**Product: cage with light pipe for one SFP+ module**

**Who needs it and why**
- Makers of network switches, routers and network cards.
- The cage guides a plug-in SFP+ module to its connector, holds, grounds and shields it, and shows two status lights at the panel.

**Volume:** 500,000 a year.

**Must fit (mm; lengths from the port's front edge)**
- Module to SFF-8432: 13.55 × 8.55, reaching 47.5 ±0.2. Its latch post is 0.65 high and begins at 2.45 to 2.65. Port: 14.0 × 8.95.
- Board: 2.4 thick, with the plated holes of INF-8074i. The connector is already soldered on and needs the underside open from 34 back.
- Panel cutout: 15.25 × 10.40 ±0.10, lower edge 0.25 ±0.10 below the board's face. The panel's edge lies 3.3 to 3.9 back.
- Two 0805 LEDs on the board, 0.8 high, 9.6 apart, 52 back.
- Two panel holes of 2.54, 5.84 apart, 8.95 above the cutout's centre.

**Limits**
- 61 long, 18 wide, 16.5 above the board; 7 g.

**Use**
- Modules are swapped live, by hand, from the front: 100 insertions.
- A latched module withstands a 90 N pull on its cable.
- The module's release gear can push with 7 N.
- A released module comes forward by itself and doesn't latch again. The connector may grip it with up to 12.5 N.
- The module's own shield contacts slide inside the port's mouth, which must be smooth there except at the latch.
- Prodding the lights from the front must not dislodge anything.

**Shielding and heat**
- Electrical contact with the panel on all four sides, at every cutout within tolerance.
- Signals to 16 Gb/s. The module gives off 1.5 W into moving air.
- −40 to +85 °C.

**Fitting**
- Goes on after the board is soldered, with no second heating.
- The board takes a push of 450 N at most.

## Design

**The room between port and panel**

The tightest place is the nose. The port is 14.0 wide and the cutout 15.25, so each side has 0.625 mm for a wall and a springy contact. A zinc casting with a 0.6 wall would leave 0.025 for the contact. Over some 2,100 mm² of shell it would also weigh 2,100 × 0.6 × 6.7 / 1,000 = 8.4 g, against a limit of 7 g for everything. So the shell is 0.25 sheet, which leaves 0.375 a side.

A base with a separate lid is easier to fold, but where the two overlap another 0.25 goes and 0.125 remains. I fold the whole sleeve from one blank, with its long seam butted instead of lapped. A lip of the floor (the board side) meets the far wall, three dovetails lock it, and a laser weld closes it flush.

The sheet has to be spring, conductor and press-in pin at once. Pre-plated steel would be bare on its punched edges, and those edges are what touch the copper in the holes. Hard nickel silver, with a yield of about 600 MPa, is the same metal all through and needs no plating.

The panel contact could be fingers cut from the shell, but they would leave windows in the mouth, where the module's own contacts must slide. I use a separate collar of 0.05 nickel silver strip, welded round the nose. Its fingers are tied together at their tips so that they don't snag. At the panel their crests stand 0.76 off the floor, 0.71 off the roof and 0.56 off the sides, where the gap is smallest.

**Holding and ejecting the module**

The latch is a tongue of the floor itself, 5.0 wide between two slits. It leans 8° into the port, and its knee stands 0.75 inside. The module's post pushes it outward and then drops into a triangular hole that opens 2.35 behind the port's edge, 0.1 ahead of the nearest post.

A 90 N pull runs through the two strips beside the hole. With its corners rounded, the hole is 3.2 wide at most, so 90 / (1.78 × 0.25) gives about 200 MPa. From there the load goes through floor and walls into ten pins, 9 N each.

For release, the gear pushes the module against the roof and the catch outward by 0.9, which is 1.1 at the knee. The floor behind the tongue flexes too, and I put the stiffness at 4.6 N/mm, still to be measured. That makes 5 N. At the root, 5 N × 5.9 mm over a section modulus of 0.052 mm³ is about 570 MPa. Hard strip only just carries that; half-hard strip would stay bent.

Two springs, bent in from the rear of the side walls, push the module out. Each is 4.0 wide, on a leg 4.5 long, and I expect 11 N/mm. A 47.5 module at its stop presses them 0.7, so together they give 15 N. The leg then sees 7.7 N × 3.1 mm / 0.042 mm³, or about 570 MPa.

**Into the board without heat**

Soldered tails would need the second heating that the brief rules out, so the ten main pins are press-fit. Each has an eye about 0.15 wider than its hole, and the two beams close as it enters. The solid root is 0.3 narrower than the hole, so it can't jam. Flat shoulders stop the shell with its floor 0.25 off the board. Seven plain posts and three bowed pins serve the pattern's other ground holes.

The pressing tool bears on the roof over the side walls, directly above the eight side pins. The rearmost of these stands below an ejector spring's slits, so its push comes through the wall ahead.

**Bringing the light forward**

The LEDs sit behind the cage and the panel holes are 13.9 above the board, so light has to climb behind the rear wall and run forward over the roof. Two single pipes would each need their own location to keep the 5.84 spacing. One clear polycarbonate moulding fixes it, with a bar behind the legs and two ties between the arms.

Each leg ends in a flat face of 3.2 × 2.1, 0.3 above its LED. The arms are 2.4 × 2.1 and narrow to 1.8 round tips, which pass through the panel holes with 0.37 to spare all round.

A separate bracket would be one more piece to make and fix. Instead, two tabs stand up from the roof. The pipe's posts butt on their front faces, so a prod from the panel only drives it home, and toes fill the tabs' windows. A springy pawl drops behind a small raised lance. Passing over it bends the pawl 0.51 over a length of 8, a strain of 1.5 × 1.0 × 0.51 / 8² = 1.2%, which polycarbonate takes. The legs stand 1.3 behind the rear wall because the pipe is set down 1.0 forward and slid back.

**Making it**

At 500,000 a year, about 2,000 each working day, both metal pieces suit progressive dies. The shell needs one thickness throughout, inside bends of at least 0.25, and reliefs beside pins and tabs. Its long folds lie across the grain. On the near side, two lengths of the floor's fold are lanced and welded, so that no fold crosses a pin's shoulder. The collar's band stays flat for welding.

The pipe is injection moulded in a polished two-plate tool, with 0.6° of draft on the arms and legs. It parts along the middle of the arms, and the gate is on the bar, away from the optical faces.

No bought parts go into the product. Connector, LEDs and board belong to the customer.

Assembly runs in this order:
1. Fold the shell round a mandrel, close the dovetails, and close the rear wall until its two ears catch on the side walls.
2. Weld the seams, slide the collar on from the front and spot weld it.
3. Gauge port, latch and pins.
4. Set the pipe on the roof and slide it back until the pawl drops.

**Against the brief**

- Size: met. 54.9 long, 16.2 wide over the free collar, 15.0 above the board.
- Mass: met, 5.5 g.
- Module and port: met. 14.0 × 8.95, with 13.8 left between two guide bridges near the tail.
- Board pattern and connector opening: met. Pins and posts follow INF-8074i, and the floor ends at 33.8 or sooner, against the 34 that the connector needs.
- 90 N pull: the strip beside the hole carries it by the sum above. The whole path, with the tongue pulled straight and the pins in their holes, is to be tested.
- Release within 7 N: missed with the longest module, otherwise to be tested. Bending the tongue takes about 5 N, and the ejector springs press the post on the hole's edge with about 11 N, where friction can add some 2 N. With the longest module and the nearest post that grows to 2 × 11 × 0.8 = 18 N and some 3 N, so 8 N in all. The tongue needs longer slits to bend more easily, at some cost in shielding; their length is to be worked out with the stronger ejector springs called for below, which add friction. I expect the first release to leave a set of a few hundredths.
- Coming forward by itself: missed with the tightest connector. Once latched, the springs are pressed only 0.5 and give 11 N against a grip of 12.5. A short module with a late post gets about 4 N. In those cases the user's pull on the module has to start it. Not latching again is missed there too, since the tongue catches a module that hasn't moved as soon as the gear lets go. Springs of this width and metal can't beat 12.5 N there: at 600 MPa the two give 16 N, so over the 0.7 between that case and the longest module at its stop they would need 3 of travel and legs several times as long. Separate springs of harder, thinner strip must take their place, fixed outside the side walls; they are still to be sized and tried.
- 100 insertions: to be tested. The longest module presses the ejector springs 0.9, which works out at about 730 MPa, so they will take a slight set. The separate springs that replace them will be pressed further, and must take the longest module at its stop without yielding. With the present springs that module also needs 20 N there, besides latch and connector, which is a firm push.
- Smooth mouth: met, apart from the latch, up to the first vent at 8.45.
- Panel contact: missed in the largest cutouts when the collar is formed low or the cage sits off centre. On a centred cage of nominal size, the crests still overlap the edge at the cutout's limits by 0.13 at the sides, 0.16 below and only 0.06 above, which the collar's own forming tolerance can use up. A cage more than 0.13 off centre can lose one side at the first crest. In the tightest cutout the roof's first crest is pressed 0.46, on a leg 1.5 long. That strains the strip by 1.5 × 0.05 × 0.46 / 1.5² = 1.5%, and it yields at about 0.5%, so the fingers take a set of 0.2 or more. The first crests on roof and sides must be higher, which adds to the set, so the fingers must also give further before they yield. Their height and shape are to be worked out together.
- Shielding at 16 Gb/s: to be tested. The vents are 1.6 across, below a twentieth of the 37.5 mm wavelength at 8 GHz. Apart from the connector opening and the floor's windows, which face the board, the weak spots are the openings left by the two tabs, 3.0 × 2.5, and the slits beside the latch and the ejector springs, 7.5 and 5.3 long.
- Heat: to be tested. Eleven vents give 22 mm².
- Lights: positions met, brightness to be tested. Light climbing straight up a leg is fully reflected only where it meets the outer bend at more than 39°, which is about the outer half of the leg. Some of the rest leaks.
- Prodding: the posts butt on the tabs, so a push can't free the pipe. How hard a push the tabs take is to be tested.
- Fitting: no heat, met. The 450 N limit allows 45 N a pin, to be tested in plated holes.
- −40 to +85 °C: the materials suit it. Over 60 K the pipe outgrows the shell by 0.05 between the tabs, within the pawl's 0.1 of play.

The model that follows doesn't have these changes yet. Next:
1. Size springs and tongue together and measure their forces; the design isn't released before that.
2. Size the collar's crests and fingers together and try them in the largest and smallest cutouts; this too holds up its release.

design.py (build123d, millimetres) builds the pieces and their assembly, and ends with product, the parts list, where each made piece names the folder of its shop programs. Its other words: bodies: what moves as one, the first standing still; joins: how the copies of a body hold; flexible: thin and springy; order: each copy with the way it comes from, and how far; show: about six seconds of the product at work; stands: false if it is held, hung or bolted down; mounted: what a wall, door or bench holds; part_of: the larger machine; limbs: a latch, tab or flap that bends as part of its piece; yearly: how many are made in a year; spec: the ratings, loads, sizes and flows of such a product.

FILE: design.py
"""SFP+ cage, 1 x 1, press-fit, with EMI collar and dual light pipe.
It lies pins up: the port is at x = 0, and in each piece z = 0 is the outside of the roof."""
from functools import cache
from math import degrees, radians, tan

from build123d import *

# The module that it takes, SFF-8432; its stop meets the port's front edge
MODULE_H, MODULE_L, MODULE_L_TOL = 8.55, 47.5, 0.2
LUG_X, LUG_H = 2.45, 0.65  # its latch post, 2.65 wide, begins 2.45 to 2.65 behind the stop

T, BEND_R, SLIT = 0.25, 0.25, 0.25
PORT_W, PORT_H, LENGTH = 14.0, 8.95, 48.8  # SFP cage, SFF-8432
HALF, HEIGHT, CORNER = PORT_W / 2 + T, PORT_H + 2 * T, BEND_R + T
WALL_Y, FLOOR_Z, REAR_X = HALF - T / 2, HEIGHT - T / 2, LENGTH - T / 2  # middle planes of the sheet
LAP_PLAY = 0.01
LAP_Y, WALL_END = WALL_Y + T + LAP_PLAY, LENGTH - CORNER

# Pins and posts: after the SFP host board pattern, INF-8074i; the eyes need a board 2.25 thick or more
PITCH = 10.0
PINS_X = {side: [first + i * PITCH for i in range(4)] for side, first in ((-1, 11.6), (1, 16.6))}
PIN_HOLES, REAR_PIN_HOLE = {-1: (1.05, 1.05, 1.05, 0.85), 1: (1.05, 1.05, 1.05, 1.05)}, 0.95
PIN_L, PIN_TIP = 3.0, 0.35
PIN_OVERSIZE, PIN_UNDERSIZE = 0.15, 0.3  # the eye is wider than its hole, the solid root narrower
EYE_Z, EYE_L, BEAM = 1.4, 2.2, 0.35
SEAT_Z, SHOULDER_W, NICK_W, NICK_DEPTH = HEIGHT + 0.25, 2.1, 0.3, 0.35
POSTS_X, POST_W, POST_H = (34.4, 39.1, 44.1), 0.7, 1.9
REAR_PIN_Y, REAR_POST_W, REAR_POST_H = 4.8, 0.45, 1.1
CRESCENTS = [(11.6, 1.45), (31.6, -1.45), (31.6, 3.95)]
CRESCENT_ROOT, CRESCENT_W, CRESCENT_H, CRESCENT_BOW = 0.7, 0.35, 2.4, 0.42

# Floor and latch
WINDOW_L, WINDOW_R, RELIEF_Z = 3.4, 0.5, 8.6
WINDOW_Y = 3.3
FLOOR_ENDS, FLOOR_STEPS_Y = (29.9, 30.95, 33.8), (-2.2, 5.05)
GROUND_WINDOW_AT, GROUND_WINDOW = (13.25, 1.35), (2.8, 2.4)
TONGUE_W, TONGUE_SLIT, TONGUE_SLIT_X, TONGUE_R = 5.0, 0.55, 7.2, 1.0  # SFF-8432 latch, 5.1 wide at most
TONGUE_ROOT, TONGUE_SLOPE = 7.0, 8  # the floor behind it flexes with it: 4.6 N/mm at the knee, 1.6 to 3.5 N on the module
KNEE_X, LIP_X, LIP_SLOPE = 1.3, 0.2, 36
CATCH_X = LUG_X - 0.15  # the leaning tongue's hole opens 2.35 behind the port's edge, INF-8074i
CATCH_L, CATCH_W = 3.8, 3.5

# Seam: the floor's lip butts on the far side wall and is laser welded flush, so that the press-in force runs from roof to pins in whole metal
SEAM_GAP = 0.02  # far seam
DOVETAILS_X, DOVETAIL = PINS_X[-1][:3], (2.4, 1.3, 70)  # they lock the far seam: width, depth, flank angle
LANCES_X = [(x + WINDOW_L / 2, x + PITCH - WINDOW_L / 2) for x in PINS_X[-1][:2]]  # near seam, so that no fold crosses a pin's shoulder

# Side and rear walls
KICK_BEND, KICK_HEEL, KICK_ANGLE, KICK_R, KICK_SLIT = 47.5, 1.0, 45, 0.4, 0.2
KICK_Z, KICK_W, KICK_ROOT = 2.95, 4.0, 43.0
KICK_L, KICK_LEAN = 2.75, 28
GUIDE_X, GUIDE_Z, GUIDE = 40.45, 7.0, (2.4, 1.1, 0.1)  # bridges: length, width, rise; the widest module, 13.8, passes
REAR_NOTCH_Y, REAR_NOTCH_DEPTH = 0.95, 1.45
EAR_X, EAR_Z, EAR_W, EAR_CLASP_X = 45.5, 8.25, 2.1, 47.0
CLASP_L, CLASP_W, CLASP_RISE, CLASP_PLAY = 1.4, 1.0, 12, 0.1
CLASP_WINDOW = (CLASP_L + 2 * CLASP_PLAY, CLASP_W + 2 * CLASP_PLAY)

# Roof
VENT_D, VENT_X, VENT_PAIRS_Y = 1.6, 9.25, (3.55, 4.15, 4.15, 3.55)
KEEPER_W, KEEPER_H = 2.5, 2.4  # two upright tabs for the light pipe; the seating tool straddles them and bears over the side walls
STOP_X, STOP_RISE = 26.2, 15  # a lance that the pipe's pawl drops behind

COLLAR_T, COLLAR_R, COLLAR_PLAY = 0.05, 0.3, 0.01
BAND_X, BAND_W = 1.0, 1.7
ARCH_X = (1.95, 3.3, 4.8, 5.8)  # root, two crests, tip; the panel bears at the first crest
FLOOR_ARCH = (0, 0.7, 0.8, 0.45)
WALL_ARCH = (0, 0.5, 0.8, 0.45)
ROOF_ARCH = (0, 0.65, 0.8, 0.45)  # it presses on the cutout's upper edge, 10.15 +-0.2 from the board
FINGER_SLIT, FINGER_SLIT_L = 0.4, 2.6  # the slits stop short of the outer bends
SIDE_FINGERS_W, SIDE_FINGER_PITCH = 7.8, 2.65
WIDE_FINGERS_W, FLOOR_SLIT_PITCH = 13.0, 10.1
LATCH_GAP_W, LATCH_GAP_X = 7.2, 3.1
ROOF_FINGER_PITCH, COLLAR_GAP = 2.2, 0.2

# Light pipe
DRAFT, EDGE_R = 0.6, 0.2
ARM_Z, ARM_W, ARM_H = -4.2, 2.4, 2.1
TIP_X, TIP_D, TIP_PITCH, TIP_CHAMFER = 1.6, 1.8, 5.84, 0.2  # for two panel holes of 2.54, 8.95 above the cutout's centre
TAPER_X0, TAPER_X1, JOG_X0, JOG_X1 = 8.0, 14.8, 39.4, 45.4
LEG_X0, LEG_X1, LEG_Y, LEG_TOP = 50.1, 53.45, 4.8, 8.6
JOG_R, INNER_R, OUTER_R, SHUT_OFF = 2.0, 1.8, 4.4, 3
BAR_X, BAR_Z, BAR_H = 54.85, 2.95, 1.25
SADDLES_X, FOOT_Y, FOOT_L, FOOT_W, FOOT_DROP = (18.4, 36.2), 4.0, 1.8, 1.1, 0.3
# It is set on the roof and slid back until its posts butt on the keepers; then the pawl drops behind its stop
POST_T, POST_LEAN, POST_END = 1.8, 0.05, -0.4
TOE_L, TOE_W, TOE_H, TOE_Z, TOE_LEAD = 0.9, 1.35, 1.0, -1.8, 0.25  # toes that fill the keepers' windows
TOE_PLAY, TOE_PINCH = 0.02, 0.03  # room at each side; the window's bar draws the feet onto the roof
PAWL_T, PAWL_NOSE, PAWL_PLAY, PAWL_PRESS = 1.0, 1.0, 0.1, 0.15  # the nose is drawn into the roof, on which it presses
POST_FACE = POST_T / 2 + POST_LEAN
PAWL_X = STOP_X + CLASP_L / 2 + PAWL_PLAY

PARTING = Plane.XY.offset(ARM_Z)
UP, DOWN = (Align.CENTER, Align.MIN), (Align.CENTER, Align.MAX)
GUIDES = [Plane((GUIDE_X, side * PORT_W / 2, GUIDE_Z), (1, 0, 0), (0, -side, 0)) for side in (-1, 1)]
CLASPS = [(Plane((EAR_CLASP_X, side * HALF, EAR_Z), (-1, 0, 0), (0, side, 0)), CLASP_RISE) for side in (-1, 1)]
CLASPS += [(Plane((STOP_X, 0, 0), (1, 0, 0), (0, 0, -1)), STOP_RISE)]


def slope(angle):
    return tan(radians(angle))


def side_plane(y):
    return Plane.XZ.offset(-y)


def strip(plane, points, width, t=T, r=BEND_R):
    """Sheet that is bent along a middle line; half of its width lies on each side of the plane."""
    points = [Vector(p) for p in points]
    lefts = [Vector(a.Y - b.Y, b.X - a.X).normalized() for a, b in zip(points, points[1:])]
    with BuildPart() as bent:
        with BuildSketch(plane):
            with BuildLine():
                ends = []
                for half in (-t / 2, t / 2):
                    at = start = points[0] + lefts[0] * half
                    for corner, a, b in zip(points[1:], lefts, lefts[1:]):
                        way = 1 if a.cross(b).Z > 0 else -1
                        centre, reach = corner + (a + b) * way * (r + t / 2) / (1 + a.dot(b)), half - way * (r + t / 2)
                        Line(at, centre + a * reach)
                        at = ThreePointArc([centre + n * reach for n in (a, (a + b).normalized(), b)]) @ 1
                    ends.append((start, Line(at, points[-1] + lefts[-1] * half) @ 1))
                for pair in zip(*ends):
                    Line(pair)
            make_face()
        extrude(amount=width / 2, both=True)
    return bent.part


def needle_pin(hole):
    """An eye-of-the-needle pin for a plated hole, on the shoulder that meets the board."""
    width, root = hole + PIN_OVERSIZE, hole - PIN_UNDERSIZE
    with BuildSketch() as pin:
        Rectangle(SHOULDER_W, SEAT_Z - RELIEF_Z, align=DOWN)
        fillet(pin.vertices().group_by(Axis.Y)[-1], T / 2)
        # Reliefs beside the root let the shoulder seat
        with GridLocations(root + SLIT, 0, 2, 1):
            Circle(SLIT / 2, mode=Mode.SUBTRACT)
        with BuildLine():
            flank = ThreePointArc((root / 2, 0), (width / 2, EYE_Z), (PIN_TIP / 2, PIN_L))
            Polyline(flank @ 1, (0, PIN_L), (0, 0), flank @ 0)
        make_face()
        mirror(about=Plane.YZ)
        fillet(pin.vertices().group_by(Axis.Y)[-1].filter_by(lambda v: abs(v.X) > 0.1), T / 2)
        with Locations((0, EYE_Z)):
            Ellipse(width / 2 - BEAM, EYE_L / 2, mode=Mode.SUBTRACT)
    return pin.sketch


def crescent_pin(way):
    """A ground pin that bows sideways and springs in its hole."""
    foot, top = BEND_R + CRESCENT_W, CRESCENT_H - CRESCENT_W / 2
    with BuildLine() as bow:
        ThreePointArc((0, foot), (way * CRESCENT_BOW, (foot + top) / 2), (0, top))
    with BuildSketch() as pin:
        SlotArc(bow.wire(), CRESCENT_W)
        with Locations((0, BEND_R)):
            Rectangle(CRESCENT_ROOT, CRESCENT_W, align=UP)
    return pin.sketch


def side_rim(side):
    """Pins of one side wall, and its edge with the posts beside the connector opening."""
    pins = PINS_X[side]
    start = min(pins[2] - SHOULDER_W / 2, POSTS_X[0] - POST_W / 2)
    with BuildSketch() as rim:
        with Locations((start, HEIGHT)):
            Rectangle(WALL_END - start, HEIGHT - RELIEF_Z, align=(Align.MIN, Align.MAX))
        with Locations([(x, HEIGHT) for x in pins[2:]]):
            Rectangle(SHOULDER_W + 2 * NICK_W, NICK_DEPTH, align=DOWN, mode=Mode.SUBTRACT)
        if side > 0:
            with Locations((pins[2] - SHOULDER_W / 2, RELIEF_Z)):
                Rectangle(2 * NICK_W, POST_H, align=(Align.MAX, Align.MIN), mode=Mode.SUBTRACT)
        with Locations([(x, HEIGHT + POST_H / 2 - POST_W / 4) for x in POSTS_X]):
            SlotOverall(POST_H + POST_W / 2, POST_W, rotation=90)
        for x, hole in zip(pins, PIN_HOLES[side]):
            with Locations((x, SEAT_Z)):
                add(needle_pin(hole))
    return rim.sketch


def rear_wall():
    """Outline of the rear wall above its fold."""
    with BuildSketch() as wall:
        with Locations((0, HEIGHT)):
            Rectangle(PORT_W, HEIGHT - CORNER - T / 2, align=DOWN)
            Rectangle(2 * REAR_PIN_Y - SHOULDER_W, REAR_NOTCH_DEPTH, align=DOWN, mode=Mode.SUBTRACT)
            Rectangle(2 * REAR_NOTCH_Y, REAR_NOTCH_DEPTH, align=DOWN)
            SlotOverall(2 * REAR_POST_H, REAR_POST_W, rotation=90)
        with Locations((-REAR_PIN_Y, SEAT_Z), (REAR_PIN_Y, SEAT_Z)):
            add(needle_pin(REAR_PIN_HOLE))
    return wall.sketch


def latch_tongue():
    """It leans into the port, flares at its lip, and catches the module's post in its hole."""
    knee_z = FLOOR_Z - (TONGUE_ROOT - KNEE_X) * slope(TONGUE_SLOPE)
    line = [(TONGUE_SLIT_X, FLOOR_Z), (TONGUE_ROOT, FLOOR_Z), (KNEE_X, knee_z), (LIP_X, knee_z + (KNEE_X - LIP_X) * slope(LIP_SLOPE))]
    with BuildPart() as tongue:
        add(strip(Plane.XZ, line, TONGUE_W, r=TONGUE_R))
        with BuildSketch(Plane((TONGUE_ROOT, 0, FLOOR_Z), (1, 0, slope(TONGUE_SLOPE)), (-slope(TONGUE_SLOPE), 0, 1))) as catch:
            front = CATCH_X - TONGUE_ROOT
            Polygon((front, -CATCH_W / 2), (front + CATCH_L, 0), (front, CATCH_W / 2))
            fillet(catch.vertices(), T)
        extrude(amount=T, both=True, mode=Mode.SUBTRACT)
    return tongue.part


def kick_line(side):
    """Root, bend, heel and tip of a spring that the module's tail pushes back."""
    bend = Vector(KICK_BEND, side * WALL_Y)
    heel = bend + Vector(KICK_HEEL, 0).rotate(Axis.Z, -side * KICK_ANGLE)
    return [(KICK_ROOT, side * WALL_Y), bend, heel, heel + Vector(KICK_L, 0).rotate(Axis.Z, -side * (90 + KICK_LEAN))]


def ear(side):
    """It wraps round the side wall, and its window catches a clasp."""
    with BuildPart() as tab:
        add(strip(Plane.XY.offset(EAR_Z), [(REAR_X, side * REAR_PIN_Y), (REAR_X, side * LAP_Y), (EAR_X, side * LAP_Y)], EAR_W))
        fillet(tab.edges().filter_by(Axis.Y).group_by(Axis.X)[0], NICK_W)
        with BuildSketch(side_plane(side * LAP_Y)):
            with Locations((EAR_CLASP_X, EAR_Z)):
                Rectangle(*CLASP_WINDOW)
        extrude(amount=T / 2, both=True, mode=Mode.SUBTRACT)
    return tab.part


def keeper():
    """A tab that stands up from the roof; its window takes a toe of the light pipe."""
    with BuildPart() as tab:
        add(strip(Plane.XZ, [(CORNER + T, T / 2), (0, T / 2), (0, -KEEPER_H)], KEEPER_W))
        fillet(tab.edges().filter_by(Axis.X).group_by(Axis.Z)[0], T)
        with BuildSketch(Plane.YZ):
            with Locations((0, TOE_Z + TOE_PINCH)):
                Rectangle(TOE_W + 2 * TOE_PLAY, TOE_H + TOE_PLAY, align=UP)
        extrude(amount=T / 2, both=True, mode=Mode.SUBTRACT)
    return tab.part


@cache
def folded_shell():
    """The shell with its cuts and bends, but for the bridges and clasps."""
    with BuildPart() as shell:
        # Sleeve: far wall, roof, near wall, floor and its lip
        ring = [(WALL_Y, RELIEF_Z), (WALL_Y, T / 2), (-WALL_Y, T / 2), (-WALL_Y, FLOOR_Z), (WALL_Y, FLOOR_Z), (WALL_Y, RELIEF_Z + SEAM_GAP)]
        add(strip(Plane.YZ.offset(WALL_END / 2), ring, WALL_END))

        # Dovetails of the lip, each in its notch in the far wall
        width, depth, flank = DOVETAIL
        for gap, mode in ((SEAM_GAP, Mode.SUBTRACT), (0, Mode.ADD)):
            with BuildSketch(side_plane(WALL_Y)):
                with Locations([(x, RELIEF_Z - depth - gap) for x in DOVETAILS_X]):
                    Trapezoid(width + 3 * gap, depth + SEAM_GAP, flank, align=UP)
                fillet(vertices().group_by(Axis.Y)[0], T + gap)
            extrude(amount=T / 2, both=True, mode=mode)

        # Floor: connector opening, windows, room for the tongue
        with BuildSketch(Plane.XY.offset(HEIGHT)):
            (x0, x1, x2), (y0, y1) = FLOOR_ENDS, FLOOR_STEPS_Y
            Polygon((x0, -HALF), (LENGTH, -HALF), (LENGTH, HALF), (x2, HALF), (x2, y1), (x1, y1), (x1, y0), (x0, y0))
            with Locations([(x, side * HALF) for side in PINS_X for x in PINS_X[side][:2]]):
                RectangleRounded(WINDOW_L, 2 * (HALF - WINDOW_Y), WINDOW_R)
            with Locations(GROUND_WINDOW_AT):
                RectangleRounded(*GROUND_WINDOW, T / 2)
            with Locations(CRESCENTS[0]):
                RectangleRounded(2 * CORNER, CRESCENT_ROOT + 2 * SLIT, T / 2)
            with GridLocations(0, TONGUE_W + TONGUE_SLIT, 1, 2):
                SlotCenterToCenter(2 * TONGUE_SLIT_X, TONGUE_SLIT)
            Rectangle(2 * TONGUE_SLIT_X, TONGUE_W + TONGUE_SLIT)
        extrude(amount=RELIEF_Z - HEIGHT, mode=Mode.SUBTRACT)
        add(latch_tongue())

        # Ground pins, bent up from the floor
        for x, y in CRESCENTS:
            add(strip(side_plane(y), [(x - 3 * T, FLOOR_Z), (x, FLOOR_Z), (x, HEIGHT + 2 * BEND_R)], CRESCENT_ROOT))
            with BuildSketch(Plane.YZ.offset(x)):
                with Locations((y, HEIGHT)):
                    add(crescent_pin(-1 if y > 0 else 1))
            extrude(amount=T / 2, both=True)

        # Side walls: pins, posts and kick-out springs
        for side in (-1, 1):
            with BuildSketch(side_plane(side * WALL_Y)):
                add(side_rim(side))
            extrude(amount=T / 2, both=True)
            with BuildSketch(side_plane(side * WALL_Y)):
                with Locations((LENGTH, KICK_Z)):
                    with GridLocations(0, KICK_W + KICK_SLIT, 1, 2):
                        SlotOverall(2 * (LENGTH - KICK_ROOT), KICK_SLIT)
                    Rectangle(2 * (LENGTH - KICK_ROOT - T), KICK_W + KICK_SLIT)
            extrude(amount=T / 2, both=True, mode=Mode.SUBTRACT)
            add(strip(Plane.XY.offset(KICK_Z), kick_line(side), KICK_W, r=KICK_R))

        # Rear wall, folded from the roof, with an ear round each side wall
        add(strip(Plane.XZ, [(WALL_END - T, T / 2), (REAR_X, T / 2), (REAR_X, CORNER + T)], PORT_W - 2 * NICK_W))
        with BuildSketch(Plane.YZ.offset(REAR_X)):
            add(rear_wall())
        extrude(amount=T / 2, both=True)
        add([ear(side) for side in (-1, 1)])

        # Roof: vents, and the openings that the keepers are bent from
        with BuildSketch():
            for i, y in enumerate(VENT_PAIRS_Y):
                with Locations([(VENT_X + (i + 0.5) * PITCH, side * y) for side in (-1, 1)]):
                    Circle(VENT_D / 2)
            with Locations([(VENT_X + i * PITCH, 0) for i in (0, 2, 3)]):
                Circle(VENT_D / 2)
            with Locations([(x + POST_FACE + CORNER + T, 0) for x in SADDLES_X]):
                RectangleRounded(KEEPER_H + CORNER + T + SLIT / 2, KEEPER_W + 2 * SLIT, T / 2, align=(Align.MAX, Align.CENTER))
        extrude(amount=T, mode=Mode.SUBTRACT)
        with Locations([(x + POST_FACE + T / 2, 0) for x in SADDLES_X]):
            add(keeper())
    return shell.part


def bridge(length, width, rise):
    """Cut along both sides and pushed out of the face z = 0."""
    face = [(-length / 2, 0), (rise - length / 2, rise), (length / 2 - rise, rise), (length / 2, 0)]
    with BuildPart() as form:
        with BuildSketch(Plane.XZ):
            Polygon(*face, *[(x, z - T) for x, z in reversed(face)])
        extrude(amount=width / 2, both=True)
    return form.part


def clasp(rise):
    """Cut on three sides and raised out of the face z = 0."""
    root = Vector(-CLASP_L / 2, -T / 2)
    tip, half = root + Vector(CLASP_L, 0).rotate(Axis.Z, rise), Vector(0, T / 2).rotate(Axis.Z, rise)
    with BuildPart() as form:
        with BuildSketch(Plane.XZ):
            Polygon((root.X, -T), tip - half, tip + half, (root.X, 0))
        extrude(amount=CLASP_W / 2, both=True)
    return form.part


def make_shell():
    with BuildPart() as shell:
        add(folded_shell())
        forms = [(plane, GUIDE[:2], bridge(*GUIDE)) for plane in GUIDES] + [(plane, (CLASP_L, CLASP_W), clasp(rise)) for plane, rise in CLASPS]
        for plane, size, form in forms:
            with Locations(plane):
                Box(*size, T, align=(Align.CENTER, Align.CENTER, Align.MAX), mode=Mode.SUBTRACT)
                add(form)
    return shell.part


def fingers(width, pitch, lifts):
    """Arched fingers that are tied at their tips; z = 0 is the middle of the band's sheet."""
    with BuildPart() as row:
        add(strip(Plane.XZ, [(BAND_X - BAND_W / 2, 0), *zip(ARCH_X, lifts)], width, COLLAR_T, COLLAR_R))
        root, crest, back, _ = (Vector(x, 0, lift) for x, lift in zip(ARCH_X, lifts))
        along = back - root
        with BuildSketch(Plane(crest, along, along.cross(Vector(0, 1, 0)))):
            with GridLocations(0, pitch, 1, 2):
                SlotOverall(FINGER_SLIT_L, FINGER_SLIT)
        extrude(amount=1, both=True, mode=Mode.SUBTRACT)
    return row.part

def make_emi_collar():
    off = COLLAR_PLAY + COLLAR_T / 2
    y, low, high = HALF + off, -off, HEIGHT + off
    roof_w = (WIDE_FINGERS_W - COLLAR_GAP) / 2
    sides = [Plane((0, side * y, HEIGHT / 2), (1, 0, 0), (0, side, 0)) for side in (-1, 1)]
    roofs = [Plane((0, side * (roof_w + COLLAR_GAP) / 2, low), (1, 0, 0), (0, 0, -1)) for side in (-1, 1)]
    rows = [(Plane.XY.offset(high), WIDE_FINGERS_W, FLOOR_SLIT_PITCH, FLOOR_ARCH)]
    rows += [(plane, SIDE_FINGERS_W, SIDE_FINGER_PITCH, WALL_ARCH) for plane in sides]
    rows += [(plane, roof_w, ROOF_FINGER_PITCH, ROOF_ARCH) for plane in roofs]
    with BuildPart() as collar:
        # Band, closed on the roof
        ring = [(COLLAR_GAP / 2, low), (y, low), (y, high), (-y, high), (-y, low), (-COLLAR_GAP / 2, low)]
        add(strip(Plane.YZ.offset(BAND_X), ring, BAND_W, COLLAR_T, CORNER + COLLAR_PLAY))
        # Fingers on all four sides
        for plane, width, pitch, lifts in rows:
            with Locations(plane):
                Box(2 * ARCH_X[0], width, 2 * COLLAR_T, mode=Mode.SUBTRACT)
                add(fingers(width, pitch, lifts))
        # Room for the latch's lip
        with Locations((0, 0, high)):
            Box(2 * LATCH_GAP_X, LATCH_GAP_W, 2, mode=Mode.SUBTRACT)
    return collar.part


def pipe_back():
    """The outer line of a pipe seen from the side: under the arm, round the bend, up to the bar."""
    bottom = ARM_Z - ARM_H / 2
    return [(0, bottom), (LEG_X1 - (BAR_Z - bottom) * slope(SHUT_OFF), bottom), (LEG_X1, BAR_Z)]

def one_pipe():
    """Leg, bend, arm and round tip."""
    top, arm_y = ARM_Z + ARM_H / 2, TIP_PITCH / 2
    with BuildPart() as pipe:
        # Plan, drafted both ways from the parting
        with BuildSketch(PARTING) as plan:
            middle = [(TAPER_X0, arm_y), (JOG_X0, arm_y), (JOG_X1, LEG_Y), (BAR_X, LEG_Y)]
            Polygon(*[(x, y - ARM_W / 2) for x, y in middle], *[(x, y + ARM_W / 2) for x, y in reversed(middle)])
            fillet(plan.vertices().filter_by_position(Axis.X, JOG_X0, JOG_X1), JOG_R)
        extrude(amount=LEG_TOP - ARM_Z + 1, taper=DRAFT)
        mirror(about=PARTING)
        # Side view
        with BuildSketch(Plane.XZ) as side:
            leg = [(LEG_X1 - (LEG_TOP - BAR_Z) * slope(DRAFT), LEG_TOP), (LEG_X0 + (LEG_TOP - top) * slope(DRAFT), LEG_TOP), (LEG_X0, top)]
            Polygon(*pipe_back(), *leg, (0, top))
            fillet(side.vertices().sort_by_distance(pipe_back()[1])[0], OUTER_R)
            fillet(side.vertices().sort_by_distance(leg[2])[0], INNER_R)
        extrude(amount=-HALF, mode=Mode.INTERSECT)
        flanks = pipe.faces().filter_by(lambda f: abs(f.normal_at().Y) > 0.9)
        fillet(flanks.edges().filter_by(lambda e: sum(e in f.edges() for f in flanks) == 1 and e.center().X > TAPER_X1 and e.center().Z < LEG_TOP - 1), EDGE_R)
        # The arm narrows to its round tip
        split(bisect_by=Plane.YZ.offset(TAPER_X1))
        root = pipe.faces().sort_by(Axis.X)[0]
        tip = Face(Wire.make_circle(TIP_D / 2, Plane((TAPER_X0, arm_y, ARM_Z), (0, 1, 0), (1, 0, 0))))
        loft([root, tip], ruled=True)
        extrude(tip, amount=TIP_X - TAPER_X0)
        chamfer(pipe.edges().sort_by(Axis.X)[0], TIP_CHAMFER)
    return pipe.part


def post_flanks():
    """Seen along x, a post narrows toward the roof; its toe and pawl lie between the same flanks."""
    half = lambda z: TOE_W / 2 + (TOE_Z - z) * slope(SHUT_OFF)
    return [(-half(ARM_Z), ARM_Z), (half(ARM_Z), ARM_Z), (half(T), T), (-half(T), T)]


def post(x, pawl):
    """It butts on a keeper, and its toe fills the window. The rear one carries the springy pawl."""
    face, front, tip, heel = x + POST_FACE, x - POST_T / 2, x + POST_FACE + TOE_L, TOE_Z + TOE_H
    with BuildPart() as form:
        with BuildSketch(Plane.XZ) as side:
            toe = [(face, TOE_Z), (tip - 2 * TOE_LEAD, TOE_Z), (tip, TOE_Z + TOE_LEAD), (tip, heel - TOE_LEAD), (tip - 2 * TOE_LEAD, heel), (face, heel)]
            Polygon((front, ARM_Z), (x + POST_T / 2, ARM_Z), *toe, (face, POST_END), (front + POST_LEAN, POST_END))
            if pawl:
                root = (front - POST_LEAN, POST_END - PAWL_T)
                nose = [(PAWL_X + PAWL_NOSE, POST_END), (PAWL_X + PAWL_NOSE / 2, PAWL_PRESS), (PAWL_X, PAWL_PRESS), (PAWL_X, POST_END - PAWL_T)]
                Polygon((front, ARM_Z), (x, ARM_Z), (x, POST_END), *nose, root)
                fillet(side.vertices().sort_by_distance(root)[0], PAWL_T / 2)
        extrude(amount=TOE_W, both=True)
        with BuildSketch(Plane.YZ):
            Polygon(*post_flanks())
        extrude(amount=LENGTH, mode=Mode.INTERSECT)
        # The toe's lead-in, seen from the roof
        with BuildSketch():
            Polygon((tip - 2 * TOE_LEAD, TOE_W / 2), (tip, TOE_W / 2 - TOE_LEAD), (tip, TOE_W / 2))
            mirror(about=Plane.XZ)
        extrude(amount=TOE_Z, mode=Mode.SUBTRACT)
    return form.part


def make_light_pipe():
    with BuildPart() as pipes:
        add(one_pipe())
        # Feet on the arms' sides
        with BuildSketch(PARTING) as feet:
            with Locations([(x, FOOT_Y) for x in SADDLES_X]):
                RectangleRounded(FOOT_L, FOOT_W, EDGE_R)
        extrude(amount=-ARM_Z, taper=DRAFT)
        extrude(feet.sketch, amount=-FOOT_DROP)
        mirror(about=Plane.XZ)
        # Bar across the backs of the legs
        with BuildSketch(Plane.XY.offset(BAR_Z)):
            with Locations((BAR_X, 0)):
                Rectangle(BAR_X - LEG_X1 + EDGE_R, 2 * LEG_Y + ARM_W, align=(Align.MAX, Align.CENTER))
        extrude(amount=BAR_H, taper=DRAFT)
        # Ties between the arms, each with a post
        with BuildSketch(PARTING):
            with Locations([(x, 0) for x in SADDLES_X]):
                Rectangle(POST_T, TIP_PITCH)
        extrude(amount=ARM_H / 2, both=True)
        add([post(SADDLES_X[0], pawl=False), post(SADDLES_X[1], pawl=True)])
    return pipes.part


LIFT = ARM_H / 2 - ARM_Z  # the pipes' arms lie on z = 0

if __name__ == "__main__":
    assembly = Compound(children=[
        Location((0, 0, LIFT)) * make_shell(),  # Shell-1
        Location((0, 0, LIFT)) * make_emi_collar(),  # EMI collar-1
        Location((0, 0, LIFT)) * make_light_pipe(),  # Light pipe-1
    ])

# The tongue holds a module off the floor. Degrees at which its knee lies on one in the middle of the port, and at which its catch clears the post
BELLY = (PORT_H - MODULE_H) / 2
LATCH_REST = round(TONGUE_SLOPE - degrees(BELLY / (TONGUE_ROOT - KNEE_X)), 1)
LATCH_LIFT = round(TONGUE_SLOPE + degrees((LUG_H - BELLY) / (TONGUE_ROOT - CATCH_X)), 1)
# Degrees by which the longest module turns a kick-out spring's arm back: 0.9 at its tip
KICK_TIP = kick_line(1)[-1]
KICK_TRAVEL = round(degrees((MODULE_L + MODULE_L_TOL + T / 2 - KICK_TIP.X) / (WALL_Y - KICK_TIP.Y)), 1)


def kick_limb(name, side):
    ys = sorted((0, side * (HALF + LAP_PLAY)))
    return {"name": name, "of": "Shell-1", "at": [KICK_ROOT, side * WALL_Y, LIFT + KICK_Z], "axis": [0, 0, side], "range": [0, KICK_TRAVEL],
            "box": [[KICK_ROOT, ys[0], KICK_Z - (KICK_W + KICK_SLIT) / 2], [WALL_END, ys[1], KICK_Z + (KICK_W + KICK_SLIT) / 2]]}


product = {
    "name": "SFP+ cage with light pipe",
    "yearly": 500000,
    "part_of": "network switch",
    "stands": False,
    "mounted": ["Shell-1"],  # by its press-fit pins in the host's board
    "pieces": {
        "Shell": {"folder": "shell", "material": "nickel silver", "finish": "nickel silver"},
        "EMI collar": {"folder": "emi_collar", "material": "nickel silver", "finish": "nickel silver", "flexible": True},
        "Light pipe": {"folder": "light_pipe", "material": "PC", "finish": "clear"},
    },
    "bodies": {"cage": ["Shell-1", "EMI collar-1", "Light pipe-1"]},
    "joins": [
        ["EMI collar-1", "Shell-1", "weld"],  # laser spots through the band, 0.6 behind the port's edge; the spots aren't drawn
        ["Light pipe-1", "Shell-1", "snap"],  # the pawl behind its stop
    ],
    "limbs": [  # each bends along its whole length
        {"name": "latch", "of": "Shell-1", "at": [TONGUE_ROOT, 0, LIFT + FLOOR_Z], "axis": [0, 1, 0], "range": [0, LATCH_LIFT],
         "box": [[0, -(TONGUE_W + SLIT) / 2, PORT_H - 1], [TONGUE_ROOT, (TONGUE_W + SLIT) / 2, SEAT_Z]]},
        kick_limb("near kick-out", -1),
        kick_limb("far kick-out", 1),
    ],
    "order": [
        {"put": ["Shell-1"]},
        {"put": ["EMI collar-1"], "from": [-1, 0, 0], "travel": 10},
        {"put": ["Light pipe-1"], "path": [[-TOE_L - 0.1, 0, 0], [0, 0, -16]]},
    ],
    "show": [
        {"move": {"latch": LATCH_LIFT}, "seconds": 1},
        {"move": {"near kick-out": KICK_TRAVEL, "far kick-out": KICK_TRAVEL}, "seconds": 0.8},
        {"move": {"latch": LATCH_REST}, "seconds": 0.4},
        {"light": True, "seconds": 1.5},  # the light comes from two LEDs on the host's board
        {"move": {"latch": LATCH_LIFT}, "seconds": 0.8},
        {"move": {"near kick-out": 0, "far kick-out": 0}, "seconds": 0.5},
        {"move": {"latch": 0}, "seconds": 1},
    ],
    "spec": {
        "mates": [["Shell-1", "SFP cage"]],
        "size": [55, 16.2, 18], "grams": 5.5, "celsius": [-40, 85],
        "loads": [{"on": "Shell-1", "newtons": 90, "way": [-1, 0, 0], "at": [CATCH_X, 0, LIFT + FLOOR_Z - (TONGUE_ROOT - CATCH_X) * slope(TONGUE_SLOPE)]}],  # a pull on the latched module
    },
}
